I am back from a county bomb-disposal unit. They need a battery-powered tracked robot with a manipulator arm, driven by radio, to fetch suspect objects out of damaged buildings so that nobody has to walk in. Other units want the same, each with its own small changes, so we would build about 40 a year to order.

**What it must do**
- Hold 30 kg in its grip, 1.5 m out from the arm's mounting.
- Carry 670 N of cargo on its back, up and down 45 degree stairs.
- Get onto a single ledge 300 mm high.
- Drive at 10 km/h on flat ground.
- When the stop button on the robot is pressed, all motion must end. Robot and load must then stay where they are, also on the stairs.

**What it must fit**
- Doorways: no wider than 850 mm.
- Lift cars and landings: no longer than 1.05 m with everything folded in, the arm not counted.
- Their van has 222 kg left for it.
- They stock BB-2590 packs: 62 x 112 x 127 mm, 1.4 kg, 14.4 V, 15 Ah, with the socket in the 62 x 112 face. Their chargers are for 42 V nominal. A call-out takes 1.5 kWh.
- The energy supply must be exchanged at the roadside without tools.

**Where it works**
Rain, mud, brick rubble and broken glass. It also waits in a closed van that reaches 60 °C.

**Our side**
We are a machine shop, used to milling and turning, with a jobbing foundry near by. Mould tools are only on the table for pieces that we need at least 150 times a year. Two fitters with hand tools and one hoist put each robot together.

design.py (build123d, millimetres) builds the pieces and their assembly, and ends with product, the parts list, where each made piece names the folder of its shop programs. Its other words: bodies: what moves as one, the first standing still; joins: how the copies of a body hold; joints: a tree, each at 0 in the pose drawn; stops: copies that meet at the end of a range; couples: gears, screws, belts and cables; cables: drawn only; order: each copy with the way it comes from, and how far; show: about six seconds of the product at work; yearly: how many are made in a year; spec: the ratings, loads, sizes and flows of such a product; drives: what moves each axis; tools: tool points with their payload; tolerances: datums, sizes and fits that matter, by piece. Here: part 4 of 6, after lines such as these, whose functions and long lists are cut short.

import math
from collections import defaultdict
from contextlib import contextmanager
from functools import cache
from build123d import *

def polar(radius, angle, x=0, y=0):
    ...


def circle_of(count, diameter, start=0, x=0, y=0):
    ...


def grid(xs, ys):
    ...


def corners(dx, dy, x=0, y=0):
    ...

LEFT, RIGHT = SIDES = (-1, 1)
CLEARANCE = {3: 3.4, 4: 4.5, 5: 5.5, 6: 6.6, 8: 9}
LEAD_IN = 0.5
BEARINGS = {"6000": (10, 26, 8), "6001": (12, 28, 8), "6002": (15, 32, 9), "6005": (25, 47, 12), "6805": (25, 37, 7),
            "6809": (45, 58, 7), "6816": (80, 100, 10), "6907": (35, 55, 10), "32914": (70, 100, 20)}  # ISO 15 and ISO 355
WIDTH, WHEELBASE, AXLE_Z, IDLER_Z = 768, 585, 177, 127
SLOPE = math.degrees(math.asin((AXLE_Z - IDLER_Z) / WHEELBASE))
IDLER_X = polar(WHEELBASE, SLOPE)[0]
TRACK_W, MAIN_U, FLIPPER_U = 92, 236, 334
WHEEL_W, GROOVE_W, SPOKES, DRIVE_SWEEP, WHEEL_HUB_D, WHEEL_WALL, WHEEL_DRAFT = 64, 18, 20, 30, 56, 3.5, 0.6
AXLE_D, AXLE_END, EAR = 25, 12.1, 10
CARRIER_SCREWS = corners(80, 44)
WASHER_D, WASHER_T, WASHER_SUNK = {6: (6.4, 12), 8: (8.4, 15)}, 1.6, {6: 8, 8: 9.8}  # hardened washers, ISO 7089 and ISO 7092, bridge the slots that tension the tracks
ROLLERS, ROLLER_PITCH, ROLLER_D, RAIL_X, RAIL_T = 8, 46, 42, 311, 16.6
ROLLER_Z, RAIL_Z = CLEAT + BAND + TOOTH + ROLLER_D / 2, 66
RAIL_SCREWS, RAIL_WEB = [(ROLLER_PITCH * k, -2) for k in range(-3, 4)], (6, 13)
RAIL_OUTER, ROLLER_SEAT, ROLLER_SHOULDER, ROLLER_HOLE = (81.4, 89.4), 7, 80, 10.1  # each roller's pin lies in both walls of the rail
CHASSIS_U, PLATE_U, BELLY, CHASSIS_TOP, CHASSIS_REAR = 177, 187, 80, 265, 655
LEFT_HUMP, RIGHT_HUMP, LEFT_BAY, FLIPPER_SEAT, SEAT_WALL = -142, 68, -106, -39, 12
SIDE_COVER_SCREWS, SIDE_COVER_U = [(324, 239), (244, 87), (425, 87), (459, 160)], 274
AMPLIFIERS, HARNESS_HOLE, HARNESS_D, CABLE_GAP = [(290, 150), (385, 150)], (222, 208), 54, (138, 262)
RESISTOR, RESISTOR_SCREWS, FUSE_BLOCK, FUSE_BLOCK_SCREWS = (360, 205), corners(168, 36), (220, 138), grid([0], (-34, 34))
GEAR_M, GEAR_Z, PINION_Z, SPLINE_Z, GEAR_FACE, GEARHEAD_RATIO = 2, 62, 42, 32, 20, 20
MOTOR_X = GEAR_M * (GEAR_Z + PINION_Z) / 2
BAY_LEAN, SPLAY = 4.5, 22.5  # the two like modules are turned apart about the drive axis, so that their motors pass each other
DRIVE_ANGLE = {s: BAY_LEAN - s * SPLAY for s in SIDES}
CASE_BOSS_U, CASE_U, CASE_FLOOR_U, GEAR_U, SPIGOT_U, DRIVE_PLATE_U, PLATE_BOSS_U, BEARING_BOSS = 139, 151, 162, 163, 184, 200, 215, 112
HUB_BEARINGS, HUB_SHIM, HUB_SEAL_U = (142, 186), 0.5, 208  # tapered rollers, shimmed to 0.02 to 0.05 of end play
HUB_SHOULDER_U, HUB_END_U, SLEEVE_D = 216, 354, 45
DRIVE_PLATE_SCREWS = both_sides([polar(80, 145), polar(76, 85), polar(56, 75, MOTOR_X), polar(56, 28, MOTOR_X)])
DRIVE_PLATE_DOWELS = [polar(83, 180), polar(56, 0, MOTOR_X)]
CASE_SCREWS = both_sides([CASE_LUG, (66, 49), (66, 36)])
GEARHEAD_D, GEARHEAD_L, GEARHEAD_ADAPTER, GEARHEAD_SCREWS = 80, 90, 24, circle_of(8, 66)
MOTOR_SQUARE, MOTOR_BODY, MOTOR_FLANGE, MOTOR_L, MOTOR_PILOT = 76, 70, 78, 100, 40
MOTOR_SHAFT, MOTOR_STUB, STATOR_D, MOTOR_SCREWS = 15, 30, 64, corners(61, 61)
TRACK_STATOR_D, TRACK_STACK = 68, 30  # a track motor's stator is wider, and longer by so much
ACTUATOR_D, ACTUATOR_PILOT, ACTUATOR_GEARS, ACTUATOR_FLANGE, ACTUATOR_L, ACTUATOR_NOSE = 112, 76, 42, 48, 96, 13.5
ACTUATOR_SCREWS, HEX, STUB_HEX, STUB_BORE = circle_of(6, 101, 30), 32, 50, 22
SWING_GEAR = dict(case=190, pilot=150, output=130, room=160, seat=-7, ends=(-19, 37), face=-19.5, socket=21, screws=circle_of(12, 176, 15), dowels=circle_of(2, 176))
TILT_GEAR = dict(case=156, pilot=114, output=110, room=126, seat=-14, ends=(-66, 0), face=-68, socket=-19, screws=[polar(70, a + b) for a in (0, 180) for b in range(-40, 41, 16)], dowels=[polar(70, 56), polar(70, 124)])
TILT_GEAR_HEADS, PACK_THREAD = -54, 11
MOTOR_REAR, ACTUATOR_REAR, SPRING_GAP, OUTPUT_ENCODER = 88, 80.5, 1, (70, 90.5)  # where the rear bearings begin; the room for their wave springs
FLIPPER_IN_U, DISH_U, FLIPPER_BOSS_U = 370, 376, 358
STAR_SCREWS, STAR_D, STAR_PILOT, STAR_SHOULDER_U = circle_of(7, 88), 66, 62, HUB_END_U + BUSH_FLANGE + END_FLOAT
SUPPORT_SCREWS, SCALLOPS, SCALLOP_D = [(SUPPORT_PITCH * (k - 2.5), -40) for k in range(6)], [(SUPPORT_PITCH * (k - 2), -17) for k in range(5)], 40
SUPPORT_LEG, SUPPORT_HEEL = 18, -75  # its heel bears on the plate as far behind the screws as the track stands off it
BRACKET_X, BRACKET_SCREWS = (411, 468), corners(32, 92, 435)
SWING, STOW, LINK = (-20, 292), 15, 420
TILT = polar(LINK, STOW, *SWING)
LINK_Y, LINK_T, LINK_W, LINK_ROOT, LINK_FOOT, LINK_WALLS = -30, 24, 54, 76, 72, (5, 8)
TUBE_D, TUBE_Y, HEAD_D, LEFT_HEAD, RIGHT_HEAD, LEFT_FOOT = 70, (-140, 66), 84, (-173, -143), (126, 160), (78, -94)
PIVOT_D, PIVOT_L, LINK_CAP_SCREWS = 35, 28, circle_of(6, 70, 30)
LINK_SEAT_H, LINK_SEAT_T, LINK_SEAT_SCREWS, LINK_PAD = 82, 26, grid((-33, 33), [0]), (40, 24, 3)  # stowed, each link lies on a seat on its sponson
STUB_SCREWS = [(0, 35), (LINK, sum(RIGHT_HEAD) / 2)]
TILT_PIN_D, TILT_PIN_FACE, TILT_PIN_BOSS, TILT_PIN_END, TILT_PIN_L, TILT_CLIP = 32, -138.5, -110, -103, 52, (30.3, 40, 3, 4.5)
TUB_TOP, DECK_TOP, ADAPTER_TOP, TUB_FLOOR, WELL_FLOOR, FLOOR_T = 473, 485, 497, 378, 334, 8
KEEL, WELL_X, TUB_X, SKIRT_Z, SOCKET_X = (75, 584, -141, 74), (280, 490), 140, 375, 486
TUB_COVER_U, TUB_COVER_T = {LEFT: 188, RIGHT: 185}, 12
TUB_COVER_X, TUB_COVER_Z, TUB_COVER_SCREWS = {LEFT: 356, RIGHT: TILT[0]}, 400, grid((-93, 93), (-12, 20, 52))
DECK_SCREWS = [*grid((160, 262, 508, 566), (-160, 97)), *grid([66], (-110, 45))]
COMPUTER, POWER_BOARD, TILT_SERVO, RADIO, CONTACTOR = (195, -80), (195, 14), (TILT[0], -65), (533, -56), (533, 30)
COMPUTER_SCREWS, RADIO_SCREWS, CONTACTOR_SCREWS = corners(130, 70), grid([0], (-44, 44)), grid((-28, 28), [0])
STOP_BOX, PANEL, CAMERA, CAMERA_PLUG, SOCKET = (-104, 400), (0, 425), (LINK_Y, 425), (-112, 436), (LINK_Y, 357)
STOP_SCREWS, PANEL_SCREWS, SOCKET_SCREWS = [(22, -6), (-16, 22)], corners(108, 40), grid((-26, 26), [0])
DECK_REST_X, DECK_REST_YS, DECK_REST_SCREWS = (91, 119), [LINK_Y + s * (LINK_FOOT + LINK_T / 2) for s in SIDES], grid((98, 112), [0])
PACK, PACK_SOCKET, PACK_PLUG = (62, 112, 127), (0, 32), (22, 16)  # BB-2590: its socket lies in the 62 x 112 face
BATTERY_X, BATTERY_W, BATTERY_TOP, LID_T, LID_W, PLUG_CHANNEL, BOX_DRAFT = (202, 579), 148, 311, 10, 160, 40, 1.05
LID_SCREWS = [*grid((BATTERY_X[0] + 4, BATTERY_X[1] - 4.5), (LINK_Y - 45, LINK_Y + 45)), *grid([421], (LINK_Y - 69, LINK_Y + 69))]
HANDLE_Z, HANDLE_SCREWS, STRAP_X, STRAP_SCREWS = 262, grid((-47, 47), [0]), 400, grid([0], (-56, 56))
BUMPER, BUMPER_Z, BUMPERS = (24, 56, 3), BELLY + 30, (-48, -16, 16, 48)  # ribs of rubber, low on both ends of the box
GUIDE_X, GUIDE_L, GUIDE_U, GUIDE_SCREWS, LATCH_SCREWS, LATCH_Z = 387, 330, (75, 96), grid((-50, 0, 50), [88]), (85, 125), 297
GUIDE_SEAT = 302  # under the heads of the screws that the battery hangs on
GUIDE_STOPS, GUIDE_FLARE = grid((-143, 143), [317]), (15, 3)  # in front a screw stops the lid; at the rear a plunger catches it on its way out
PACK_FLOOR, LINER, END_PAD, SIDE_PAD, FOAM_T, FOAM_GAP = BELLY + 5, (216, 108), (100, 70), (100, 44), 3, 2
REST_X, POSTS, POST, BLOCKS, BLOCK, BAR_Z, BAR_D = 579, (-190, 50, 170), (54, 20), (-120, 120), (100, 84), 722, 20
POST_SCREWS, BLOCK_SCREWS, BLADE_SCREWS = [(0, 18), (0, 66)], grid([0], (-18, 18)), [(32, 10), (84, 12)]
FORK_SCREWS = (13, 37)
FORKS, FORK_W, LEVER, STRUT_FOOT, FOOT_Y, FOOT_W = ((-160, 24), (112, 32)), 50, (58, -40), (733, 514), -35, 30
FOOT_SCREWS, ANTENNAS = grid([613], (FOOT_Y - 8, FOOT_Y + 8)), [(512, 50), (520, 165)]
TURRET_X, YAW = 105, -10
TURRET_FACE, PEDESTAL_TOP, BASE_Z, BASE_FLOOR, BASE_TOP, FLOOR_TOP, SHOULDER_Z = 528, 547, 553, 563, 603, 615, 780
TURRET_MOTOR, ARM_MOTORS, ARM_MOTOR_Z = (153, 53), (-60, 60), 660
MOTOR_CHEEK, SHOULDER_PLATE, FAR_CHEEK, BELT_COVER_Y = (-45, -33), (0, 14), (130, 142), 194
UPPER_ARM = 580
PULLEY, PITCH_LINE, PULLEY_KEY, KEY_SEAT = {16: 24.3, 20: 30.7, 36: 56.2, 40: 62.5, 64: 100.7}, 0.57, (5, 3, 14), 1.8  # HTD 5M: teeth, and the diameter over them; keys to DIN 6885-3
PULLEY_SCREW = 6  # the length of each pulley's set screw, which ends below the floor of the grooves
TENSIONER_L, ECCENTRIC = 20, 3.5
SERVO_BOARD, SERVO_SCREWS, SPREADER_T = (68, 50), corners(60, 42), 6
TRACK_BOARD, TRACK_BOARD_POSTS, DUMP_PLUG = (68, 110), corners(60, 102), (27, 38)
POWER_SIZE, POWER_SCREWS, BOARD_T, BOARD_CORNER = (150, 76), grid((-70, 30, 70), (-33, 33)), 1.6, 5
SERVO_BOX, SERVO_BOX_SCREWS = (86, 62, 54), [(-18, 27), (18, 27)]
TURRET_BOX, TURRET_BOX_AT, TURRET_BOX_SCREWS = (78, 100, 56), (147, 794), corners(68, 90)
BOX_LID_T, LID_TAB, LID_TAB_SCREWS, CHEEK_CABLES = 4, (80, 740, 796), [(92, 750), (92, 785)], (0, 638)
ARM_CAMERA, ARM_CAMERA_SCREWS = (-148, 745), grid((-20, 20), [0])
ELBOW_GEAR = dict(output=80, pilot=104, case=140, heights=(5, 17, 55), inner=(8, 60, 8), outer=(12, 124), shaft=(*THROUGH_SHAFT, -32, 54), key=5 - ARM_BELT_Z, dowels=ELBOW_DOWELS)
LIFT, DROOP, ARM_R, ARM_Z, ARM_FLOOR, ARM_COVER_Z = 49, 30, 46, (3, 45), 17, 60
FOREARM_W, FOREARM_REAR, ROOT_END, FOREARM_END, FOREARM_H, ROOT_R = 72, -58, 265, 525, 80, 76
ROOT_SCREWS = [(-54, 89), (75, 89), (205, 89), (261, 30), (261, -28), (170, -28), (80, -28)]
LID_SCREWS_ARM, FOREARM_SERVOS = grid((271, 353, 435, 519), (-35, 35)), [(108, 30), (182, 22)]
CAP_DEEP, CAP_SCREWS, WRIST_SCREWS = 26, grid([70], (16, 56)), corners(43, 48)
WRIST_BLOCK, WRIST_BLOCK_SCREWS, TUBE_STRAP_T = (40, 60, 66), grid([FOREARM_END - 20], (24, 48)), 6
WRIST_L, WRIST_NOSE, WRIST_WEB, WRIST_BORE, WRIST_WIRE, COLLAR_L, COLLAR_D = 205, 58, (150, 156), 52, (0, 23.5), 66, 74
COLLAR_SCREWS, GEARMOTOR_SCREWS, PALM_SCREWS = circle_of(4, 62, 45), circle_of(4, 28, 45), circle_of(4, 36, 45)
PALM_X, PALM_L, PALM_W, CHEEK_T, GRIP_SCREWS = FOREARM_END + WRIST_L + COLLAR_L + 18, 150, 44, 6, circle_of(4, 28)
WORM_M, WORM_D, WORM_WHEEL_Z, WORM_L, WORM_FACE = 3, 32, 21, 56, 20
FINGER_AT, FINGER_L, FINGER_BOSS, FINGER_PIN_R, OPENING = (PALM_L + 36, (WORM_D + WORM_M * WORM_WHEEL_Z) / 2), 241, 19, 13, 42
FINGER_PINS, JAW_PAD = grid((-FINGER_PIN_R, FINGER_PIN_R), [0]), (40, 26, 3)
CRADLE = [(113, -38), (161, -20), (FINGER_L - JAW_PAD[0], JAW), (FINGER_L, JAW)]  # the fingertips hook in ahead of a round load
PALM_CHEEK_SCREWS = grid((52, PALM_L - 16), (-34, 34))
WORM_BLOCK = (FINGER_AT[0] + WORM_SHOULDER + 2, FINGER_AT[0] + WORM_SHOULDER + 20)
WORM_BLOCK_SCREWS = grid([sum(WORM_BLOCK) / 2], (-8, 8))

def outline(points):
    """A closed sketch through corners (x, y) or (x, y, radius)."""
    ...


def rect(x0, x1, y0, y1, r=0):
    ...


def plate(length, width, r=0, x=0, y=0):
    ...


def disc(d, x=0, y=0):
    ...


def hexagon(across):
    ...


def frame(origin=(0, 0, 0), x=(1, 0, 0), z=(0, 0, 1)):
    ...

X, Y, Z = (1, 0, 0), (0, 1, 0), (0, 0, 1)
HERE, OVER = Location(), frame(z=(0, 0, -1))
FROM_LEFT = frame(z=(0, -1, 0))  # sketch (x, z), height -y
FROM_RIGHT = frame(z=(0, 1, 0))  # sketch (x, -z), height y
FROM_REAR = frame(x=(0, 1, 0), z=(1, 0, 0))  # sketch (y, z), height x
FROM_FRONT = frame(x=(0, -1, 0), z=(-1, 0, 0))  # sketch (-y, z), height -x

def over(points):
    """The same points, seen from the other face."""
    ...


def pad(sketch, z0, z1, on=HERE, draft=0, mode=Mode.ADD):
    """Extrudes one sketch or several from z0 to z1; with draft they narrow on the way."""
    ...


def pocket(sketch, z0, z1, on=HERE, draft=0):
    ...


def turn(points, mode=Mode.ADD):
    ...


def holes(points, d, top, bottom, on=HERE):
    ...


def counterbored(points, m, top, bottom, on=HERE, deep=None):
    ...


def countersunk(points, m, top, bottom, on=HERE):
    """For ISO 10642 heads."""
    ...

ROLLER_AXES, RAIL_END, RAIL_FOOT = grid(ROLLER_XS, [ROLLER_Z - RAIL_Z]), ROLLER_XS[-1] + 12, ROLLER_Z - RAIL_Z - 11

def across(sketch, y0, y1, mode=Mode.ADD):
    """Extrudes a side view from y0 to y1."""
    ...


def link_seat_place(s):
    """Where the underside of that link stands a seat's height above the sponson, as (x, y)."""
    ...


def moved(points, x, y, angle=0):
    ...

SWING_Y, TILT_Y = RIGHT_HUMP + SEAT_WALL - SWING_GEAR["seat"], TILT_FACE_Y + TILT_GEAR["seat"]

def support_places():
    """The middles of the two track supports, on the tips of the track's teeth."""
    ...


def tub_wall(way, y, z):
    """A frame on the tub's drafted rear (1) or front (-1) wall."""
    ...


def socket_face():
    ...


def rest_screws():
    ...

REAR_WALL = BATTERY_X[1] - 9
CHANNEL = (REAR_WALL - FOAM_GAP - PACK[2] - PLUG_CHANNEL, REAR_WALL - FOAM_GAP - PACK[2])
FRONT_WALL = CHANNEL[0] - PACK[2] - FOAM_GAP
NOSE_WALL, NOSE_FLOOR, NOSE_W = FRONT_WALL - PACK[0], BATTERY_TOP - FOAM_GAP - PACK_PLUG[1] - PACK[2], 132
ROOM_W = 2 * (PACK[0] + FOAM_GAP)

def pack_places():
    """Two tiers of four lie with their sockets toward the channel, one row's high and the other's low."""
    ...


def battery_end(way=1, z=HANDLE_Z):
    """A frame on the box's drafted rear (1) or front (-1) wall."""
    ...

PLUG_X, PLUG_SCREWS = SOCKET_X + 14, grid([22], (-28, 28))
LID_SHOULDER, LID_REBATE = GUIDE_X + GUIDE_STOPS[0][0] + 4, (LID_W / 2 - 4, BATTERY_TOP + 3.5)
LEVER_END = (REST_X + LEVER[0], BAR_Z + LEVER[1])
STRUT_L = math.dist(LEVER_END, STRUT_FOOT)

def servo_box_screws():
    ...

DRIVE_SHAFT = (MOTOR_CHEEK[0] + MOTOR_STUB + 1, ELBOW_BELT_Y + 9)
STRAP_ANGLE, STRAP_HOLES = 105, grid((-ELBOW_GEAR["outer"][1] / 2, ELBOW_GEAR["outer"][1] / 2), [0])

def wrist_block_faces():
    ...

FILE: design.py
@cache
def make_pack():
    with BuildPart() as part:
        pad(plate(PACK[0] - 0.2, PACK[1], 4), 0, PACK[2])
        holes([PACK_SOCKET], 16, PACK[2], PACK[2] - 8)
    return part.part


@cache
def make_pack_plug():
    d, high = PACK_PLUG
    with BuildPart() as part:
        turn([(0, -8), (16.04, -8, LEAD_IN), (16.04, 0), (d, 0), (d, high, 2), (0, high)])
    return part.part


@cache
def make_handle():
    with BuildPart() as part:
        pad(outline([(-56, 0), (-38, 0), (-38, 28, 8), (38, 28, 8), (38, 0), (56, 0), (56, 38, 14), (-56, 38, 14)]), -10, 10, FROM_LEFT)
        counterbored(HANDLE_SCREWS, 6, 38, 0, deep=30)
    return part.part


@cache
def make_strap_handle():
    """It lies flat until it is pulled."""
    with BuildPart() as part:
        pad([plate(26, 22, 5, *at) for at in STRAP_SCREWS], 0, 8)
        pad(plate(20, 100), 4, 7)
        countersunk(STRAP_SCREWS, 5, 8, 0)
    return part.part


PLUNGER_THREAD = GUIDE_U[1] - LID_W / 2 - 1


@cache
def make_plunger():
    """A short one, so that the left link passes its knob. Shown with its pin out"""
    tip = LID_REBATE[0] + 0.6 - GUIDE_U[1]
    with BuildPart() as part:
        turn([(0, tip), (4, tip, LEAD_IN), (4, -PLUNGER_THREAD), (8, -PLUNGER_THREAD), (8, 0), (11, 0), (11, 4), (9, 4), (9, 8), (16, 11), (16, 16, 1.5), (0, 16)])
    return part.part


@cache
def make_dump_resistor():
    """On the inside of a side plate, which takes its heat to the chassis."""
    return screwed_box((156, 56, 28), RESISTOR_SCREWS, (180, 58))


def make_fuse_block():
    return screwed_box((50, 56, 34), FUSE_BLOCK_SCREWS, (52, 78))


@cache
def make_flange_nut():
    with BuildPart() as part:
        pad(disc(11.8), 0, 1)
        pad(hexagon(8), 1, 6)
        holes([(0, 0)], 5, 6, 0)
    return part.part


@cache
def make_breather():
    with BuildPart() as part:
        turn([(0, -10), (12, -10), (12, 0), (20, 0), (20, 14), (28, 16), (28, 30, 4), (0, 30)])
    return part.part


@cache
def make_test_cap():
    with BuildPart() as part:
        turn([(0, -8), (8, -8), (8, 0), (14, 0), (14, 7, 2), (0, 7)])
    return part.part


def screwed_box(size, screws, flange):
    """A boxed unit on a flange with its fixing holes."""
    with BuildPart() as part:
        pad(plate(*flange, 4), 0, 3)
        pad(plate(*size[:2], 4), 3, size[2])
        holes(screws, CLEARANCE[4], 3, 0)
    return part.part


def make_computer():
    return screwed_box((118, 80, 52), COMPUTER_SCREWS, (142, 82))


def make_radio():
    return screwed_box((62, 76, 36), RADIO_SCREWS, (64, 100))


def make_contactor():
    return screwed_box((44, 50, 64), CONTACTOR_SCREWS, (66, 52))


@cache
def make_socket():
    """Its pins float 1 mm in it, to follow the plug; they are drawn fixed"""
    face = PLUG_X - SOCKET_X - 1
    with BuildPart() as part:
        add(screwed_box((40, 26, face), SOCKET_SCREWS, (62, 26)))
        pad(disc(22), -12, 0)
        pad([disc(8, x) for x in (-9, 9)], face, face + 12)
    return part.part


@cache
def make_battery_plug():
    height = SOCKET[1] - BATTERY_TOP - LID_T
    with BuildPart() as part:
        pad(plate(24, 68, 4, 22), 0, 3)
        pad(rect(0, 34, -20, 20, 3), 0, height + 13)
        holes(PLUG_SCREWS, CLEARANCE[4], 3, 0)
        holes(grid((-9, 9), [height]), 8.1, 0, -13, FROM_FRONT)
    return part.part


@cache
def make_latch():
    """Closed: its hook lies behind the battery box."""
    (near, far), end = LATCH_SCREWS, BATTERY_X[1] - GUIDE_X
    with BuildPart() as part:
        pad(rect(near - 10, far + 10, -11, 11, 2), 0, 3)
        pad(rect(near + 8, far - 8, -11, 11, 2), 3, 14)
        for y in (-9, 9):
            across(outline([(near + 8, 8), (GUIDE_L / 2, 8), (end, -8), (end + 5, -8), (end + 5, -3), (GUIDE_L / 2, 14), (near + 8, 14)]), y - 2, y + 2)
        pad(rect(end, end + 5, -11, 11), -3, 58 - GUIDE_U[1])
        holes(grid(LATCH_SCREWS, [0]), CLEARANCE[4], 3, 0)
    return part.part


STOP_BASE, STOP_LID, STOP_LID_SCREWS = 46, 78, corners(58, 58)


@cache
def make_stop_base():
    with BuildPart() as part:
        pad(plate(70, 70, 8), 0, STOP_BASE)
        pocket([plate(64, 46), plate(46, 64)], STOP_BASE, 3)
        holes(STOP_SCREWS, CLEARANCE[4], 3, 0)
        holes([(0, 0)], 12.5, 3, 0)
        holes(STOP_LID_SCREWS, 4, STOP_BASE, STOP_BASE - 12)
    return part.part


@cache
def make_stop_lid():
    with BuildPart() as part:
        pad(plate(70, 70, 8), STOP_BASE, STOP_LID)
        fillet(part.faces().sort_by(Axis.Z)[-1].edges(), 1.5)
        pocket([plate(64, 46), plate(46, 64)], STOP_BASE, STOP_LID - 3)
        holes([(0, 0)], 22, STOP_LID, STOP_BASE)
        counterbored(STOP_LID_SCREWS, 4, STOP_LID, STOP_BASE, deep=20)
    return part.part


@cache
def make_stop_button():
    with BuildPart() as part:
        turn([(0, 30), (30, 30), (30, STOP_LID - 3), (22, STOP_LID - 3), (22, STOP_LID), (29, STOP_LID), (29, STOP_LID + 18), (42, STOP_LID + 22), (42, STOP_LID + 31), (30, STOP_LID + 36), (0, STOP_LID + 37)])
    return part.part


@cache
def make_panel():
    with BuildPart() as part:
        pad(plate(120, 52, 5), 0, 3)
        pad(disc(22), -12, 0)
        pad([disc(20, x) for x in (-34, 0, 34)], 3, 20)
        holes(PANEL_SCREWS, CLEARANCE[4], 3, 0)
    return part.part


@cache
def make_drive_camera():
    with BuildPart() as part:
        turn([(0, -10), (16, -10), (16, 0), (32, 0), (32, 26, 1), (22, 26), (22, 24), (0, 24)])
    return part.part


@cache
def make_arm_camera():
    with BuildPart() as part:
        pad(plate(64, 48, 3), -48, 0)
        pad(disc(30, 0, -24), 32, 38, FROM_FRONT)
        holes(ARM_CAMERA_SCREWS, 4, 0, -9)
    return part.part


TNC, SOCKET_COLLAR, SOCKET_TOP, SOCKET_TAIL = (11.11, 0.907), 3, 13, -18  # the thread is 7/16-28 UNEF


@cache
def make_antenna_socket():
    """It seals on the deck plate, and brings its own lead"""
    with BuildPart() as part:
        turn([(0, SOCKET_TAIL), (7, SOCKET_TAIL), (7, -12), (12, -12), (12, 0), (TNC[0], 0), (TNC[0], SOCKET_TOP), (0, SOCKET_TOP)])
        pad(hexagon(16), 0, SOCKET_COLLAR)
    return part.part


@cache
def make_antenna():
    with BuildPart() as part:
        turn([(0, SOCKET_TOP + 1), (TNC[0], SOCKET_TOP + 1), (TNC[0], SOCKET_COLLAR), (16, SOCKET_COLLAR), (16, 24), (9, 42), (4, 48), (4, 336, 1), (0, 336)])
    return part.part


PLUG_BEND, PLUG_REACH = 30, 42


@cache
def make_angle_plug():
    with BuildPart() as part:
        turn([(0, -8), (16, -8), (16, 0), (26, 0), (26, 16, 1), (20, 16), (20, PLUG_BEND + 10, 3), (0, PLUG_BEND + 10)])
        pad(disc(18, 0, PLUG_BEND), 0, PLUG_REACH - 14, FROM_REAR)
        pad(Pos(0, PLUG_BEND) * hexagon(19), PLUG_REACH - 14, PLUG_REACH, FROM_REAR)
    return part.part


# ---------------------------------------------------------------- where each copy stands, and how it gets there
places, bodies, body_of = defaultdict(list), defaultdict(list, chassis=[]), {}
joins, joints, couples, drives, stops, order, cables, servo_boards, bench = [], [], [], [], [], [], [], [], [[]]
CAP, CSK, BUTTON, SET = "Cap screw", "Countersunk screw", "Button screw", "Set screw"


def spot(at, *point):
    return [round(v, 3) for v in (at * Pos(*point or (0, 0, 0))).position]


def heading(at, way=1):
    """A direction of that frame; 1 and -1 stand for its z."""
    return [round(v, 5) for v in (at * Pos(*(0, 0, way) if way in SIDES else way)).position - at.position]


def up(z):
    return Pos(0, 0, z)


def spin(angle):
    return Rot(0, 0, angle)


def place(name, body, at):
    places[name].append(at)
    copy = f"{name}-{len(places[name])}"
    bodies[body].append(copy)
    body_of[copy] = body
    return copy


def bring(copies, at, way=1, travel=150, then=None):
    """One step of the order. With then, the way out turns a corner."""
    if not bench[-1]:
        how = {}
    elif then:
        how = {"path": [[travel * v for v in heading(at, way)], heading(at, then)]}
    else:
        how = {"from": heading(at, way), "travel": travel}
    bench[-1].append({"put": copies, **how})


def join(copies, on, by="press"):
    joins.extend([copy, on, by] for copy in copies)


def put(name, body, at, way=1, travel=150, on=None, by="press", then=None):
    copy = place(name, body, at)
    bring([copy], at, way, travel, then)
    if on:
        join([copy], on, by)
    return copy


def put_unit(parts, at, way=1, travel=150, then=None):
    """The parts of one bought unit, each as (name, body) or (name, body, place)."""
    copies = [place(name, body, own[0] if own else at) for name, body, *own in parts]
    bring(copies, at, way, travel, then)
    return copies


def wind(name, body, at):
    """An endless belt or track, slipped over its wheels before its tensioner goes in or its idler slides out; "wound" is the nearest word"""
    copy = place(name, body, at)
    bench[-1].append({"put": [copy], "in_place": "wound"})
    return copy


def fit_track(body, at):
    cord = wind("Track cord", body, at)
    track = wind("Track", body, at)
    join([track], cord, "overmould")
    return track


def screws(kind, m, length, body, on, points, z, then=None):
    bring([place(f"{kind} M{m}x{length}", body, on * Pos(x, y, z)) for x, y in points], on, 1, length + 10, then)


def slot_screws(washer, m, length, body, on, points, face):
    """Cap screws on washers, sunk below that face."""
    floor = face - WASHER_SUNK[m]
    bring([place(f"{washer} M{m}", body, on * Pos(x, y, floor)) for x, y in points], on, travel=20)
    screws(CAP, m, length, body, on, points, floor + WASHER_T)


def dowels(d, length, housing, on, points, z):
    """Pressed in, with their lower ends at that height."""
    pins = [place(f"Dowel {d}x{length}", body_of[housing], on * Pos(x, y, z)) for x, y in points]
    bring(pins, on, 1, length + 10)
    join(pins, housing)
    return pins


def bearing(size, at, housing, turning, way=1, travel=100):
    """Presses a bearing into its housing, and gives back its inner ring."""
    outer, inner = put_unit([(f"Bearing {size} outer ring", body_of[housing]), (f"Bearing {size} inner ring", turning)], at, way, travel)
    join([outer], housing)
    return inner


def sprung_bearing(size, at, housing, turning):
    """A rotor's rear bearing slides in its seat, and a wave spring takes up the play. Gives back its inner ring."""
    put(f"Wave spring {size}", body_of[housing], at * up(BEARINGS[size][2]), -1, 100)
    return put_unit([(f"Bearing {size} outer ring", body_of[housing]), (f"Bearing {size} inner ring", turning)], at, -1, 100)[1]


@contextmanager
def group(name, at, way=1, travel=200, then=None):
    """What is built aside and then brought in whole."""
    bench.append([])
    yield
    order.append({"group": name, "steps": bench.pop()})
    bring([f"@{name}"], at, way, travel, then)


def hinge(name, on, at, way=1, moves=None, **more):
    joints.append({"name": name, "type": "hinge", "on": on, "moves": moves or name, "at": spot(at), "axis": heading(at, way), **more})
    return moves or name


def couple(follows, drive, between, **how):
    couples.append({"follows": follows, "drive": drive, "between": between, **how})


def drive(joint, by, rated, peak, speed, brake=True, **more):
    drives.append({"joint": joint, "by": by, "rated": rated, "peak": peak, "speed": speed, "brake": brake, **more})


def side(s, x=0, z=0, u=0, angle=0):
    """A frame on the robot's left or right, with its z outward."""
    along, high = polar(1, angle)
    return frame((x, s * u, z), (along, 0, high), (0, s, 0))


def seen(s, points):
    return points if s == LEFT else over(points)


# ---------------------------------------------------------------- modules
# Drives, as motor x ratio x efficiency, in N m:
#   tracks     4.4 (9.2) x 29.5 x 0.92 = 120 (250); a skid turn asks 88, a flight of 45 degree stairs 143, or 182 with 68 kg on the deck, and the brake holds 7 x 29.5 = 206
#   actuators  0.85 (1.6) x 1700 x 0.75 = 1080 (2040); the clutches slip at 700 (flippers), 1330 (tilt) and 1900 (swing)
#     the flippers' gearbox of 112 mm is rated 400; the tilt's cycloidal reducer of 156 mm bears 2000 for a moment, and the swing's of 190 mm 3500
#   turret and elbow  2.1 x 320 x 0.7 = 470; shoulder  2.1 x 512 x 0.7 = 750; the current limit holds their peaks, and the turret's rating, to what the reducers bear
#   gripper    15 x 21 x 0.36 = 113 for both fingers, or 340 N in each cradle; the worm locks itself
# Stators, magnets, brakes, encoders and the slip ring are bonded with retaining compound; what turns with a motor's shaft sits on its flat.
# Screws are set in threadlocker, and plates, covers and lids are bedded in flange sealant; neither is drawn
def fit_motor(name, body, at, kind="Motor", longer=0):
    """Gives back the stator and the rotor, and the shaft."""
    rotor, rear_at = hinge(f"{name} rotor", body, at), at * up(longer)
    with group(f"{name} motor", at):
        housing = put(f"{kind} housing", body, at)
        front = bearing("6002", at * up(3), housing, rotor, travel=140)
        stator = put(f"{kind} stator", body, at, on=housing, by="glue")
        with group(f"{name} motor shaft", at):
            shaft = put(f"{kind} shaft", rotor, at)
            magnets = put(f"{kind} rotor", rotor, at, on=shaft, by="glue")
            put(f"{kind} brake hub", rotor, rear_at, travel=60, on=shaft, by="glue")
            put("Motor encoder ring", rotor, rear_at, travel=60, on=shaft, by="glue")
        with group(f"{name} motor bell", at):
            bell = put(f"{kind} bell", body, rear_at)
            rear = sprung_bearing("6001", rear_at * up(MOTOR_REAR), bell, rotor)
            for part in ("Motor encoder", f"{kind} brake"):
                put(part, body, rear_at, -1, 60, on=bell, by="glue")
    join([front, rear], shaft)
    screws(CAP, 5, 90 + longer, body, rear_at, MOTOR_SCREWS, MOTOR_FLANGE)
    return [stator, magnets], shaft


def fit_actuator(joint, body, driven, at, output_at, clutch, rated=1050, stub_name=None, gears="Actuator", case_at=None, way=1):
    """The module of the flippers, the swing and the tilt: one motor pack on three sizes of reducer. Its clutch is set to the joint's peak, and its encoder reads the joint itself."""
    rotor = hinge(f"{joint} rotor", body, at)
    with group(f"{joint} actuator", at, way, 300):
        housing = put("Actuator housing", body, at)
        rear = sprung_bearing("6809", at * up(ACTUATOR_REAR), housing, rotor)
        coil, hub = put_unit([("Actuator brake", body), ("Actuator brake hub", rotor)], at, -1, 60)
        stator = put("Actuator stator", body, at, -1, on=housing, by="glue")
        with group(f"{joint} actuator shaft", at, -1):
            shaft = put("Actuator shaft", rotor, at)
            magnets = put("Actuator rotor", rotor, at, on=shaft, by="glue")
        with group(f"{joint} gearbox", at, -1):
            case, output, sun = put_unit([(f"{gears} gear case", body, case_at or at), (f"{gears} gear output", driven, output_at), (f"{gears} gear input", rotor)], at)
            front = bearing("6809", at * up(35), case, rotor)
        if case_at:
            screws(CAP, 6, 16, body, at, ACTUATOR_SCREWS, ACTUATOR_FLANGE)
        reader, _ = put_unit([("Actuator encoder", body), ("Actuator encoder ring", driven, output_at)], at, travel=30)
        if stub_name:
            put(stub_name, driven, output_at, -1, 220)
    join([rear, front], shaft)
    join([coil, reader], housing, "glue")
    join([hub, sun], shaft, "glue")
    couple(rotor, joint, [sun, output], ratio=1700, unit=True)
    drive(joint, [stator, magnets], rated, clutch, 20)


def fit_board(body, at, box=None, name="Servo board", posts=(), gap_pad="Gap pad"):
    """It stands on a heat spreader, or on the floor of its own box."""
    sink = box or put("Heat spreader", body, at)
    if posts:
        bring([place("Spacer", body, at * Pos(*post)) for post in posts], at)
    at = at * up(0 if box else SPREADER_T)
    put(gap_pad, body, at, on=sink, by="glue")
    servo_boards.append((body, at))
    put(name, body, at)
    screws(CAP, 3, 8 if box else 14, body, at, [*SERVO_SCREWS, *posts], BOARD_T)


def fit_grommet(size, wall, at):
    put(f"Grommet {size}", body_of[wall], at, travel=40, on=wall)


def fit_pivot_pin(name, housing, at, way, length=PIVOT_L, by="press"):
    with group(name.lower(), at, way, 80):
        pin = put(name, body_of[housing], at)
        put(f"Grommet 26x{length}", body_of[pin], at * OVER, travel=length + 12, on=pin)
    join([pin], housing, by)
    return pin


def fit_end_washer(body, at):
    put("End washer", body, at, travel=40)
    screws(CSK, 8, 20, body, at, [(0, 0)], 7)


def gearhead_frame(s):
    """On its flange, with z inward and x to the rear."""
    return side(s, *polar(MOTOR_X, DRIVE_ANGLE[s], 0, AXLE_Z), CASE_U, BAY_LEAN) * OVER


def fit_drive(s, name):
    """The drive module of one side. Gives back its hub."""
    angle, track, pinion_shaft = DRIVE_ANGLE[s], f"{name} track", f"{name} pinion"
    at, hub_at, face = side(s, 0, AXLE_Z, 0, angle), side(s, 0, AXLE_Z, 0, -SLOPE), gearhead_frame(s)
    pinion_at = side(s, *polar(MOTOR_X, angle, 0, AXLE_Z), 0, angle + (180 + (SLOPE + angle) * GEAR_Z) / PINION_Z)
    hinge(track, "chassis", at * up(MAIN_U), -s)
    hinge(pinion_shaft, "chassis", pinion_at * up(GEAR_U), -s)
    dowels(6, 20, f"{name.title()} side plate-1", at, DRIVE_PLATE_DOWELS, CHASSIS_U)
    with group(f"{name} drive", at, travel=400):
        case = put("Gear case", "chassis", at)
        inner = bearing("32914", at * up(HUB_BEARINGS[0]), case, track)
        _, output, sun = put_unit([("Gearhead case", "chassis"), ("Gearhead output", pinion_shaft, pinion_at * up(CASE_U) * OVER), ("Gearhead input", f"{name} track rotor")], face)
        screws(CAP, 5, 16, "chassis", at, moved(GEARHEAD_SCREWS, MOTOR_X, 0, SPLAY), CASE_FLOOR_U - 5.5)
        put("Pinion key", pinion_shaft, pinion_at * Pos(12.5 - 4, 0, GEAR_U + GEAR_FACE / 2) * FROM_REAR, travel=10, on=output, then=(0, 80, 0))
        pinion = put("Pinion", pinion_shaft, pinion_at * up(GEAR_U))
        fit_end_washer(pinion_shaft, pinion_at * up(GEAR_U + GEAR_FACE))
        with group(f"{name} hub", at):
            hub = put("Drive hub", track, hub_at)
            put("Hub key", track, hub_at * Pos(35 - 5, 0, GEAR_U + GEAR_FACE / 2) * FROM_REAR, on=hub)
            gear = put("Hub gear", track, hub_at * up(GEAR_U), -1, on=hub)
        with group(f"{name} drive plate", at, travel=220):
            cover = put("Drive plate", "chassis", at)
            put("Hub shim", "chassis", at, -1, 60)
            outer = bearing("32914", at * up(HUB_BEARINGS[1]), cover, track, -1)
            put("Hub seal", "chassis", at, on=cover)
        screws(CAP, 6, 20, "chassis", at, CASE_SCREWS, DRIVE_PLATE_U - 6.5)
        motor, shaft = fit_motor(track, "chassis", face * up(GEARHEAD_L), "Track motor", TRACK_STACK)
    join([inner, outer], hub)
    join([sun], shaft, "glue")
    screws(CAP, 6, 16, "chassis", at, DRIVE_PLATE_SCREWS, DRIVE_PLATE_U - 6.5)
    couple(pinion_shaft, track, [pinion, gear], ratio=-GEAR_Z / PINION_Z)
    couple(f"{track} rotor", pinion_shaft, [sun, output], ratio=GEARHEAD_RATIO, unit=True)
    drive(track, motor, 120, 250, 1250)
    return hub


def fit_running_gear(s, name):
    at, track = side(s), f"{name} track"
    hub = fit_drive(s, name)
    fit_board("chassis", side(s, *AMPLIFIERS[0], PLATE_U), name="Track board", posts=TRACK_BOARD_POSTS, gap_pad="Track gap pad")
    fit_board("chassis", side(s, *AMPLIFIERS[1], PLATE_U))
    if s == LEFT:
        fit_boxed("Fuse block", side(s, *FUSE_BLOCK, PLATE_U), FUSE_BLOCK_SCREWS, "chassis")
    put(f"{name.title()} side cover", "chassis", at)
    screws(CAP, 5, 14, "chassis", at, seen(s, SIDE_COVER_SCREWS), PLATE_U + 6)
    rail = side(s, RAIL_X, RAIL_Z, PLATE_U, 90 + 90 * s)
    put("Bogie rail", "chassis", rail)
    screws(CAP, 6, 25, "chassis", rail, RAIL_SCREWS, RAIL_T)
    axes = [rail * Pos(*axis, MAIN_U - PLATE_U) for axis in ROLLER_AXES]
    for k, axis in enumerate(axes, 1):
        body = hinge(f"{name} roller {k}", "chassis", axis, -s)
        with group(body, rail, (0, -1, 0), 50):
            roller = put("Bogie roller", body, axis)
            for end in (axis, axis * OVER):
                bearing("6000", end * up(WHEEL_W / 2 - BEARINGS["6000"][2]), roller, "chassis", travel=20)
    bring([place("Shoulder screw", "chassis", rail * Pos(*axis, RAIL_T - ROLLER_SEAT + ROLLER_SHOULDER)) for axis in ROLLER_AXES], rail)
    rear = side(s, IDLER_X, IDLER_Z)
    with group(f"{name} idler carrier", rear):
        carrier = put("Idler carrier", "chassis", rear)
        axle = put("Wheel axle", "chassis", rear * up(MAIN_U), -1, on=carrier)
    slot_screws("Washer", 6, 16, "chassis", rear, CARRIER_SCREWS, MAIN_U - TRACK_W / 2 + EAR)
    idler = fit_wheel(f"{name} idler", axle, rear * up(MAIN_U), s)
    main_at = side(s, 0, AXLE_Z, MAIN_U, -SLOPE)
    wheel = put("Drive wheel", track, main_at * OVER, -1, 200)
    couple(f"{name} idler", track, [idler, wheel], belt=fit_track("chassis", main_at))
    flipper_wheel = put("Drive wheel", track, side(s, 0, AXLE_Z, FLIPPER_U, 5 * 360 / SPLINE_Z - SLOPE))
    hub_end = side(s, 0, AXLE_Z, HUB_END_U)
    with group(f"{name} hub bush", hub_end):
        bush = put("Hub bush", track, hub_end)
        put("Flipper seal", track, hub_end, on=bush)
    join([bush], hub, "glue")  # retaining compound
    return flipper_wheel


def fit_wheel(name, axle, at, s):
    """An idler or tip wheel."""
    body = body_of[axle]
    hinge(name, body, at, -s)
    with group(name, at):
        hub = put("Wheel hub", name, at)
        rim = put("Idler wheel", name, at, -1, on=hub, by="glue")
        for z, way in ((-WHEEL_W / 2, -1), (0, 1)):
            join([bearing("6005", at * up(z), hub, body, way)], axle)
    fit_end_washer(body, at * up(AXLE_END))
    return rim


def flipper_frame(s):
    return side(s, 0, AXLE_Z, 0, 180 + SLOPE)

def fit_flipper(s, name, drive_wheel):
    at, face = flipper_frame(s), WIDTH / 2
    tip = at * Pos(WHEELBASE, 0, FLIPPER_U)
    with group(f"{name} flipper", at):
        put("Flipper plate", "flippers", at)
        put("Star hub", "flippers", at)
        screws(CSK, 6, 20, "flippers", at, STAR_SCREWS, face)
        for x, y, angle in support_places():
            put("Track support", "flippers", at * Pos(x, y) * spin(angle), -1)
            screws(CAP, 5, 35, "flippers", at, moved(SUPPORT_SCREWS, x, y, angle), face - 5.2)
            bring([place("Flange nut", "flippers", at * Pos(*p, FLIPPER_IN_U - SUPPORT_LEG) * OVER) for p in moved(SUPPORT_SCREWS, x, y, angle)], at, -1, 20)
        bracket = put("Tip bracket", "flippers", at, -1)
        slot_screws("Small washer", 8, 20, "flippers", at, BRACKET_SCREWS, face)
        axle = put("Wheel axle", "flippers", tip, -1, on=bracket)
        wheel = fit_wheel(f"{name} tip wheel", axle, tip, s)
    fit_end_washer("flippers", at * up(DISH_U))
    couple(f"{name} tip wheel", f"{name} track", [wheel, drive_wheel], belt=fit_track("flippers", at * up(FLIPPER_U)))


# ---------------------------------------------------------------- linkage and deck
LINK_AT = frame((SWING[0], 0, SWING[1]), (polar(1, STOW)[0], 0, polar(1, STOW)[1]), (-polar(1, STOW)[1], 0, polar(1, STOW)[0]))
FLIPPER_MODULE = side(LEFT, 0, AXLE_Z, -FLIPPER_SEAT)
SWING_MODULE, TILT_MODULE, TILT_CASE = side(RIGHT, *SWING, SWING_Y), side(LEFT, *TILT, -TILT_Y, 120), side(LEFT, *TILT, -TILT_Y)
TILT_OUTPUT, POWER_AT = side(LEFT, *TILT, -TILT_Y, STOW), Pos(*POWER_BOARD, TUB_FLOOR + FLOOR_T) * spin(180)


def fit_linkage():
    hinge("swing", "chassis", side(LEFT, *SWING), moves="linkage", range=[0, 180])
    for s in SIDES:
        foot = Pos(*link_seat_place(s), CHASSIS_TOP)
        post = put("Link seat", "chassis", foot * FROM_LEFT, Y)
        screws(CAP, 6, 20, "chassis", foot, LINK_SEAT_SCREWS, 10)
        cushion = put("Link pad", "chassis", foot * up(LINK_SEAT_H) * Rot(0, -STOW, 0), travel=20, on=post, by="glue")
    with group("linkage", HERE, travel=300):
        links = put("Linkage", "linkage", LINK_AT)
        lower = bearing("6907", side(LEFT, *SWING, -TUBE_Y[0] - 12), links, "chassis")
        upper = bearing("6907", side(LEFT, *TILT, 2 - LEFT_HEAD[1]), links, "deck")
    stops.append({"joint": "swing", "at": 0, "between": [links, cushion]})
    pin_at = side(RIGHT, *SWING, LEFT_HUMP - 14)
    join([lower], fit_pivot_pin("Pivot pin", "Chassis-1", pin_at, -1))
    dowels(8, 24, "Chassis-1", SWING_MODULE, SWING_GEAR["dowels"], SWING_GEAR["seat"] - SEAT_WALL)
    fit_actuator("swing", "chassis", "linkage", SWING_MODULE, side(RIGHT, *SWING, SWING_Y, STOW), 1900, stub_name="Swing stub", gears="Swing", case_at=SWING_MODULE)
    screws(CAP, 8, 55, "chassis", SWING_MODULE, SWING_GEAR["screws"], SWING_GEAR["ends"][1])
    screws(SET, 8, 16, "linkage", LINK_AT, STUB_SCREWS[:1], STUB_HEX / 2 + 16)
    return upper


def fit_boxed(name, at, points, body="deck"):
    put(name, body, at)
    screws(CAP, 4, 10, body, at, points, 3)


def fit_battery():
    """With the deck raised, on shore power if it is flat, the battery slides out to the rear."""
    top, tiers = BATTERY_TOP + LID_T, [PACK_FLOOR + PACK[1] * (tier + 0.5) for tier in (0, 1)]
    with group("battery", HERE, X, 450):
        box = put("Battery box", "deck", HERE)
        line = lambda name, at, upward: put(name, "deck", at, travel=14, on=box, by="glue", then=upward)
        for x, s in grid((CHANNEL[0] - PACK[2] / 2, CHANNEL[1] + PACK[2] / 2), SIDES):
            line("Battery liner", frame((x, LINK_Y + s * ROOM_W / 2, sum(tiers) / 2), Z, (0, -s, 0)), (260, 0, 0))
        for x, way, z in ((REAR_WALL, -1, tiers[0]), (REAR_WALL, -1, tiers[1]), (FRONT_WALL, 1, (PACK_FLOOR + NOSE_FLOOR) / 2), (NOSE_WALL, 1, NOSE_FLOOR + PACK[2] / 2)):
            line("Battery pad", frame((x, LINK_Y, z), Y, (way, 0, 0)), (0, 260 * way, 0))
        for s in SIDES:
            line("Battery side pad", frame((NOSE_WALL + PACK[0] / 2, LINK_Y + s * (PACK[1] / 2 + FOAM_GAP), NOSE_FLOOR + PACK[2] / 2), Z, (0, -s, 0)), (260, 0, 0))
        for k, at in enumerate(pack_places(), 1):
            with group(f"pack {k}", HERE, travel=260):
                put("Pack plug", "deck", at * Pos(*PACK_SOCKET, PACK[2]), travel=20, on=put("Battery pack", "deck", at))
        with group("battery lid", HERE):
            lid = put("Battery lid", "deck", HERE)
            put("Battery liner", "deck", Pos(sum(CHANNEL) / 2, LINK_Y, BATTERY_TOP) * OVER, on=lid, by="glue")
            put("Battery pad", "deck", Pos(NOSE_WALL + END_PAD[1] / 2 + 2, LINK_Y, BATTERY_TOP) * spin(90) * OVER, on=lid, by="glue")
        screws(CSK, 4, 16, "deck", HERE, LID_SCREWS, top)
        fit_boxed("Battery plug", Pos(PLUG_X, LINK_Y, top), PLUG_SCREWS)
        put("Strap handle", "deck", Pos(STRAP_X, LINK_Y, top))
        screws(CSK, 5, 16, "deck", Pos(STRAP_X, LINK_Y, top), STRAP_SCREWS, 8)
        for way, y in grid(SIDES, BUMPERS):
            put("Battery bumper", "deck", battery_end(way, BUMPER_Z) * Pos(y, 0), travel=10, on=box, by="glue")
        put("Battery handle", "deck", battery_end())
        screws(CAP, 6, 16, "deck", battery_end(), HANDLE_SCREWS, 8)
    for s in SIDES:
        at = side(s, GUIDE_X, LATCH_Z, GUIDE_U[1] + s * LINK_Y)
        put("Draw latch", "deck", at)
        screws(CAP, 4, 12, "deck", at, grid(LATCH_SCREWS, [0]), 3)
    x, z = GUIDE_STOPS[1]
    put("Index plunger", "deck", side(LEFT, GUIDE_X + x, z, GUIDE_U[1] - LINK_Y), travel=40)


def fit_deck(head_bearing):
    # The deck tilts only as the linkage rises: stowed, its battery nests in the chassis
    hinge("tilt", "linkage", side(LEFT, *TILT), moves="deck", range=[-145, 0])
    floor = TUB_FLOOR + FLOOR_T
    with group("deck", HERE, travel=450):
        tub = put("Tub", "deck", HERE)
        fit_board("deck", Pos(*TILT_SERVO, WELL_FLOOR + FLOOR_T))
        for y in DECK_REST_YS:
            rest = put("Deck rest", "deck", side(LEFT, 0, 0, -y), (0, -1, 0))
            screws(CAP, 5, 20, "deck", HERE, moved(DECK_REST_SCREWS, 0, y), floor + 1.5)
        bring([place("Spacer", "deck", POWER_AT * Pos(*at)) for at in POWER_SCREWS], POWER_AT)
        put("Power board", "deck", POWER_AT * up(SPREADER_T))
        screws(CAP, 3, 14, "deck", POWER_AT, POWER_SCREWS, SPREADER_T + BOARD_T)
        for name, at, points in (("Computer", COMPUTER, COMPUTER_SCREWS), ("Radio", RADIO, RADIO_SCREWS), ("Contactor", CONTACTOR, CONTACTOR_SCREWS)):
            fit_boxed(name, Pos(*at, floor), points)
        fit_boxed("Battery socket", socket_face(), SOCKET_SCREWS)
        fit_boxed("User panel", tub_wall(1, *PANEL), PANEL_SCREWS)
        stop = tub_wall(1, *STOP_BOX)
        fit_boxed("Stop box", stop, STOP_SCREWS)
        put_unit([("Stop box lid", "deck"), ("Stop button", "deck")], stop)
        screws(CAP, 4, 20, "deck", stop, STOP_LID_SCREWS, STOP_LID - 20)
        put("Drive camera", "deck", tub_wall(-1, *CAMERA))
        put("Angle plug", "deck", tub_wall(-1, *CAMERA_PLUG))
        dowels(8, 20, tub, TILT_CASE * OVER, over(TILT_GEAR["dowels"]), -TILT_GEAR["seat"] - 10)
        fit_actuator("tilt", "deck", "linkage", TILT_MODULE, TILT_OUTPUT, 1330, gears="Tilt", case_at=TILT_CASE, way=-1)
        screws(CAP, 8, 55, "deck", TILT_CASE * OVER, over(TILT_GEAR["screws"]), -TILT_GEAR_HEADS)
        for s in SIDES:
            guide = Pos(GUIDE_X, LINK_Y) * spin(90 + 90 * s) * FROM_LEFT
            put("Battery guide", "deck", guide, (0, -1, 0))
            screws(CAP, 6, 40, "deck", guide * FROM_LEFT, GUIDE_SCREWS, -GUIDE_SEAT)
            screws(SET, 8, 20, "deck", guide, [GUIDE_STOPS[s > 0]], GUIDE_U[1] - 0.5)
        fit_battery()
    stops.append({"joint": "tilt", "at": 0, "between": [rest, "Linkage-1"]})
    pin_at, head = side(LEFT, *TILT, -TILT_PIN_END), side(LEFT, *TILT, -LEFT_HEAD[0], STOW)
    pin = fit_pivot_pin("Tilt pin", tub, pin_at, 1, TILT_PIN_L, "glue")
    join([head_bearing], pin, "glue")
    put("Tilt circlip", "deck", pin_at, -1, 12, on=pin, by="snap", then=(0, 120, 0))
    put("Link cap", "linkage", head)
    screws(CSK, 4, 12, "linkage", head, LINK_CAP_SCREWS, 4)
    put("Pivot stub", "linkage", TILT_OUTPUT, -1, 260)
    screws(SET, 8, 16, "linkage", LINK_AT, STUB_SCREWS[1:], STUB_HEX / 2 + 16)
    for s in SIDES:
        cover = side(s, TUB_COVER_X[s], TUB_COVER_Z, TUB_COVER_U[s], 90 + 90 * s)
        put("Tub cover", "deck", cover)
        screws(CAP, 4, 16, "deck", cover, TUB_COVER_SCREWS, TUB_COVER_T - 4.5)
    # The sockets' leads are plugged into the radio as the plate comes down
    with group("deck plate", HERE):
        put("Deck plate", "deck", HERE)
        bring([place("Antenna socket", "deck", Pos(*at, DECK_TOP)) for at in ANTENNAS], HERE, travel=30)
    screws(CSK, 6, 20, "deck", HERE, DECK_SCREWS, DECK_TOP)
    put("Rest foot", "deck", side(LEFT, 0, 0, -FOOT_Y), X)
    screws(CSK, 6, 25, "deck", HERE, FOOT_SCREWS, DECK_TOP)


def fit_rest():
    for y in BLOCKS:
        put("Rest block", "deck", Pos(REST_X, y, ADAPTER_TOP))
    screws(CSK, 8, 25, "deck", OVER, over(rest_screws()), -DECK_TOP)
    posts = []
    for y in POSTS:
        s = RIGHT if y == BLOCKS[1] + BLOCK[0] / 2 else LEFT
        posts.append(side(LEFT, REST_X, ADAPTER_TOP, -y - POST[1]))
        put("Rest post", "deck", posts[-1], -s, 30, then=(0, 300, 0))
        screws(CAP, 8, 35, "deck", side(s, REST_X, ADAPTER_TOP, s * (y + POST[1] / 2)), seen(s, POST_SCREWS), POST[1] / 2)
    clamps = []
    for y, angle in FORKS:
        at = side(LEFT, REST_X, BAR_Z, -y - FORK_W, angle)
        with group(f"rest fork at {y}", at, Y):
            put("Rest fork", "deck", at)
            put("Rest blade", "deck", at * up(FORK_W))
            screws(CAP, 5, 16, "deck", at, BLADE_SCREWS, FORK_W + 6)
            put("Rest blade", "deck", at * up(-6), -1)
            screws(CAP, 5, 16, "deck", at * OVER, over(BLADE_SCREWS), 6)
        clamps += [(at * FROM_RIGHT, (0, -z)) for z in FORK_SCREWS]
    lever = side(LEFT, REST_X, BAR_Z, FOOT_W / 2 - FOOT_Y - 12, math.degrees(math.atan2(LEVER[1], LEVER[0])))
    put("Rest lever", "deck", lever, Y)
    put("Rest bar", "deck", side(RIGHT, REST_X, BAR_Z), travel=420)
    for on, at in [*clamps, (lever * FROM_FRONT, (0, 6)), *[(post * up(0) * Pos(0, BAR_Z - ADAPTER_TOP) * FROM_RIGHT, (0, -POST[1] / 2)) for post in posts]]:
        screws(SET, 6, 10, "deck", on, [at], BAR_D / 2 + 10)


def fit_strut():
    (x0, z0), (x1, z1) = LEVER_END, STRUT_FOOT
    strut = side(LEFT, x0, z0, FOOT_W / 2 - FOOT_Y, math.degrees(math.atan2(z1 - z0, x1 - x0)))
    put("Rest strut", "deck", strut, travel=10, then=(0, 200, 0))
    screws(CAP, 6, 16, "deck", strut, [(0, 0), (STRUT_L, 0)], 6)


# ---------------------------------------------------------------- arm
TURRET = Pos(TURRET_X, 0) * spin(YAW)
SHOULDER = TURRET * up(SHOULDER_Z) * FROM_RIGHT  # z runs along the shoulder's axis, to the far side
UPPER = TURRET * up(SHOULDER_Z) * FROM_LEFT * spin(180 - LIFT)
FOREARM = UPPER * Pos(UPPER_ARM, 0) * spin(LIFT + DROOP) * OVER
WRIST = FOREARM * Pos(FOREARM_END, 0, FOREARM_W / 2) * FROM_REAR
PALM = FOREARM * Pos(PALM_X, 0, FOREARM_W / 2)
NEAR = TURRET * FROM_LEFT  # for the upright plates
TURRET_MOTOR_AT, TURRET_BOX_FRAME = TURRET * Pos(*TURRET_MOTOR, FLOOR_TOP), TURRET * Pos(TURRET_BOX_AT[0], BOX_LID_T, TURRET_BOX_AT[1]) * FROM_RIGHT
ARM_MOTOR_AT = [NEAR * Pos(x, ARM_MOTOR_Z, -MOTOR_CHEEK[0]) * spin(180 * (x < 0)) for x in ARM_MOTORS]
SERVO_BOX_AT = [at * Pos(MOTOR_SQUARE / 2, 0) * frame(x=Z, z=X) for at in ARM_MOTOR_AT]
SERVO_PLUGS = [at * FROM_REAR * Pos(0, 22, SERVO_BOX[0]) * spin(angle) for at, angle in zip(SERVO_BOX_AT, (180, -30))]
TURRET_PLUG = TURRET_BOX_FRAME * FROM_REAR * Pos(-22, 22, TURRET_BOX[0] / 2) * spin(20)


def put_reducer(name, case, output, shaft, at, output_at, key_angle=0):
    return put_unit([(f"{name} reducer case", case), (f"{name} reducer output", output, output_at), (f"{name} reducer input", shaft, at * spin(key_angle))], at)


def put_pulley(count, bore_d, shaft, at, way=1, kind="Pulley"):
    """A key drives it, or the motor shaft's flat; its set screw keeps it from sliding."""
    if bore_d != MOTOR_SHAFT:
        put("Pulley key", body_of[shaft], at * Pos(bore_d / 2 - KEY_SEAT, 0) * FROM_REAR, travel=4, on=shaft, then=(0, 80 * way, 0))
    pulley, tip = put(f"{kind} {count}T bore {bore_d}", body_of[shaft], at, way, 80), bore_d / 2 - (bore_d == MOTOR_SHAFT)
    bring([place(f"{SET} M5x{PULLEY_SCREW}", body_of[shaft], at * FROM_RIGHT * up(tip + PULLEY_SCREW))], at, Y, PULLEY[count] / 2 - tip + PULLEY_SCREW)
    return pulley


def fit_tensioner(belt, body, at, spacer=0):
    """The frame lies on the wall that carries it."""
    if spacer:
        put("Tensioner spacer", body, at * Pos(0, ECCENTRIC), travel=30)
    at = at * up(spacer)
    put_unit([("Tensioner stud", body), ("Tensioner roller", hinge(f"{belt.lower()} roller", body, at))], at, travel=60)
    screws(CAP, 5, 30 + spacer, body, at, [(0, ECCENTRIC)], TENSIONER_L)


def toward(x, y):
    return spin(math.degrees(math.atan2(y, x)))


def fit_gripper():
    palm = put("Palm", "hand", PALM, X)
    screws(CAP, 6, 25, "hand", PALM * FROM_REAR, PALM_SCREWS, 10)
    face = PALM * Pos(PALM_L - 10, 0) * FROM_REAR
    hinge("worm", "hand", face)
    motor = put_unit([("Gripper gearmotor", "hand", face * spin(45)), ("Gripper gearmotor output", "worm", face * spin(-90))], face, -1, 16.5, then=(0, 80, 0))
    put("Worm bush", "hand", face * up(10), on=palm)
    screws(CAP, 3, 16, "hand", face, GRIP_SCREWS, 10)
    worm = put("Worm", "worm", PALM * Pos(FINGER_AT[0], 0) * FROM_REAR * spin(-90))
    with group("worm block", PALM, X):
        block = put("Worm block", "hand", PALM)
        put("Worm bush", "hand", PALM * Pos(WORM_BLOCK[0], 0) * FROM_FRONT, on=block)
    wheels, stop_pins, axes = [], [], [PALM * Pos(FINGER_AT[0], FINGER_AT[1]), PALM * Pos(FINGER_AT[0], -FINGER_AT[1]) * OVER]
    hinge("grip", "hand", axes[0], moves="upper finger", range=[0, OPENING])
    hinge("lower finger", "hand", axes[1])
    for name, at, angle in zip(("upper finger", "lower finger"), axes, (0, 180)):
        with group(name, at, Y):
            finger = put("Finger", name, at)
            for (x0, y0), (x1, y1) in zip(CRADLE, CRADLE[1:]):
                put("Jaw pad", name, at * Pos((x0 + x1) / 2, (y0 + y1) / 2) * toward(x1 - x0, y1 - y0) * FROM_LEFT, travel=4, on=finger, by="glue", then=(0, 60, 0))
            wheels.append(place("Worm wheel", name, at * Rot(0, angle, 0)))
            bring(wheels[-1:], at, (-1, 0, 0))
            stop_pins += dowels(6, 55, finger, at, FINGER_PINS[:1], -27.5)
            dowels(6, 40, finger, at, FINGER_PINS[1:], -20)
    for face in (PALM, PALM * OVER):
        cheek_copy = put("Palm cheek", "hand", face * up(PALM_W / 2))
        screws(CAP, 5, 16, "hand", face, PALM_CHEEK_SCREWS, PALM_W / 2 + CHEEK_T)
        screws(CAP, 4, 12, "hand", face, WORM_BLOCK_SCREWS, PALM_W / 2 + CHEEK_T)
    pins = [place("Dowel 10x55", "hand", at * up(-27.5)) for at in axes]
    bring(pins, PALM)
    join(pins, cheek_copy)
    stops.append({"joint": "grip", "at": OPENING, "between": [stop_pins[0], cheek_copy]})
    couple("worm", "grip", [worm, wheels[0]], ratio=-WORM_WHEEL_Z)
    couple("lower finger", "worm", [wheels[1], worm], ratio=-1 / WORM_WHEEL_Z)
    drive("grip", motor, 110, 135, 20, brake=False)


def fit_wrist():
    collar_at, face = WRIST * up(WRIST_L), WRIST * up(WRIST_WEB[0])
    hinge("wrist roll", "forearm", collar_at, moves="hand")
    with group("wrist", WRIST):
        housing = put("Wrist housing", "forearm", WRIST)
        motor = put_unit([("Wrist gearmotor", "forearm"), ("Wrist gearmotor output", "hand")], face, -1, 200)
        screws(CAP, 3, 12, "forearm", WRIST, GEARMOTOR_SCREWS, WRIST_WEB[1])
        # The slip ring goes onto the spindle in the open, and its lead into the cross hole, before both enter the housing
        with group("wrist spindle", WRIST):
            collar = put("Wrist collar", "forearm", collar_at)
            races = [bearing("6005", collar_at * up(z), collar, "hand", way) for z, way in ((0, -1), (COLLAR_L - 12, 1))]
            spindle = put("Wrist spindle", "hand", collar_at)
            put("Circlip", "hand", collar_at, -1, on=spindle, by="snap")
            brushes, rings = put_unit([("Slip ring", "forearm"), ("Slip ring rotor", "hand")], WRIST, -1, 60)
        join([brushes], housing, "glue")
        screws(CAP, 5, 70, "forearm", collar_at, COLLAR_SCREWS, COLLAR_L - 5.5)
        fit_gripper()
        put("Wrist block", "forearm", FOREARM, (-1, 0, 0))
        screws(CAP, 6, 55, "forearm", WRIST * OVER, WRIST_SCREWS, WRIST_BLOCK[0])
    join(races, spindle)
    join([rings], spindle, "glue")
    for on, spots in wrist_block_faces():
        screws(CSK, 6, 20, "forearm", FOREARM * on, spots, FOREARM_H / 2)
    drive("wrist roll", motor, 15, 22, 90)


def fit_forearm():
    """Gives back the elbow reducer's input."""
    hinge("elbow", "upper arm", FOREARM, moves="forearm", range=[-80, 220])
    hinge("elbow input", "upper arm", FOREARM)
    with group("forearm", FOREARM):
        put("Forearm", "forearm", FOREARM)
        face = FOREARM * up(-ARM_Z[0] - 2)
        case, output, shaft = put_reducer("Elbow", "forearm", "upper arm", "elbow input", face, face * spin(LIFT + DROOP), LIFT + DROOP - 90)
        back = face * up(ELBOW_GEAR["heights"][2])
        strap = back * spin(STRAP_ANGLE)
        with group("elbow tube", strap):
            put("Elbow tube", "forearm", face, on=put("Tube strap", "forearm", strap))
        screws(CAP, 6, 55, "forearm", strap, STRAP_HOLES, TUBE_STRAP_T)
        screws(CAP, 6, 50, "forearm", strap, [p for p in circle_of(*ELBOW_GEAR["outer"]) if abs(p[1]) > 1], 0)
        for at in FOREARM_SERVOS:
            fit_board("forearm", FOREARM * Pos(*at, 12))
        fit_wrist()
        put("Root lid", "forearm", FOREARM)
        screws(BUTTON, 3, 8, "forearm", FOREARM, ROOT_SCREWS, FOREARM_W + 2)
        put("Forearm lid", "forearm", FOREARM * OVER)
        screws(CSK, 3, 12, "forearm", FOREARM * OVER, LID_SCREWS_ARM, 6)
        put("Elbow cap", "forearm", FOREARM, (-1, 0, 0))
        screws(CAP, 4, 20, "forearm", FOREARM * FROM_FRONT, [(-y, z) for y, z in CAP_SCREWS], 12 - FOREARM_REAR)
    couple("elbow input", "elbow", [shaft, case], ratio=160, unit=True)
    return shaft


def lay_shaft_frame(motor_at):
    """On a motor's axis, with the turret's y for its z."""
    return motor_at * up(MOTOR_CHEEK[0]) * Rot(0, 180, 0)


def fit_arm_motors():
    """The cheek with both motors and their amplifiers. Gives back each motor with its coupling."""
    motors = []
    with group("motor cheek", NEAR, travel=300):
        fit_grommet("24x12", put("Motor cheek", "turret", NEAR), NEAR * Pos(*CHEEK_CABLES, -MOTOR_CHEEK[0]))
        for name, at, box_at, plug in zip(("shoulder", "elbow"), ARM_MOTOR_AT, SERVO_BOX_AT, SERVO_PLUGS):
            motor, shaft = fit_motor(name, "turret", at)
            motors.append((motor, put("Coupling", body_of[shaft], lay_shaft_frame(at) * up(DRIVE_SHAFT[0] - 0.5), on=shaft, by="clamp")))
            with group(f"{name} amplifier", box_at):
                box = put("Servo box", "turret", box_at)
                fit_board("turret", box_at * Pos(SERVO_BOX[0] / 2, 0, SERVO_BOX[2] - 14) * OVER, box)
                put("Angle plug", "turret", plug)
        screws(CAP, 4, 20, "turret", NEAR * OVER, over(servo_box_screws()), MOTOR_CHEEK[1])
    return motors
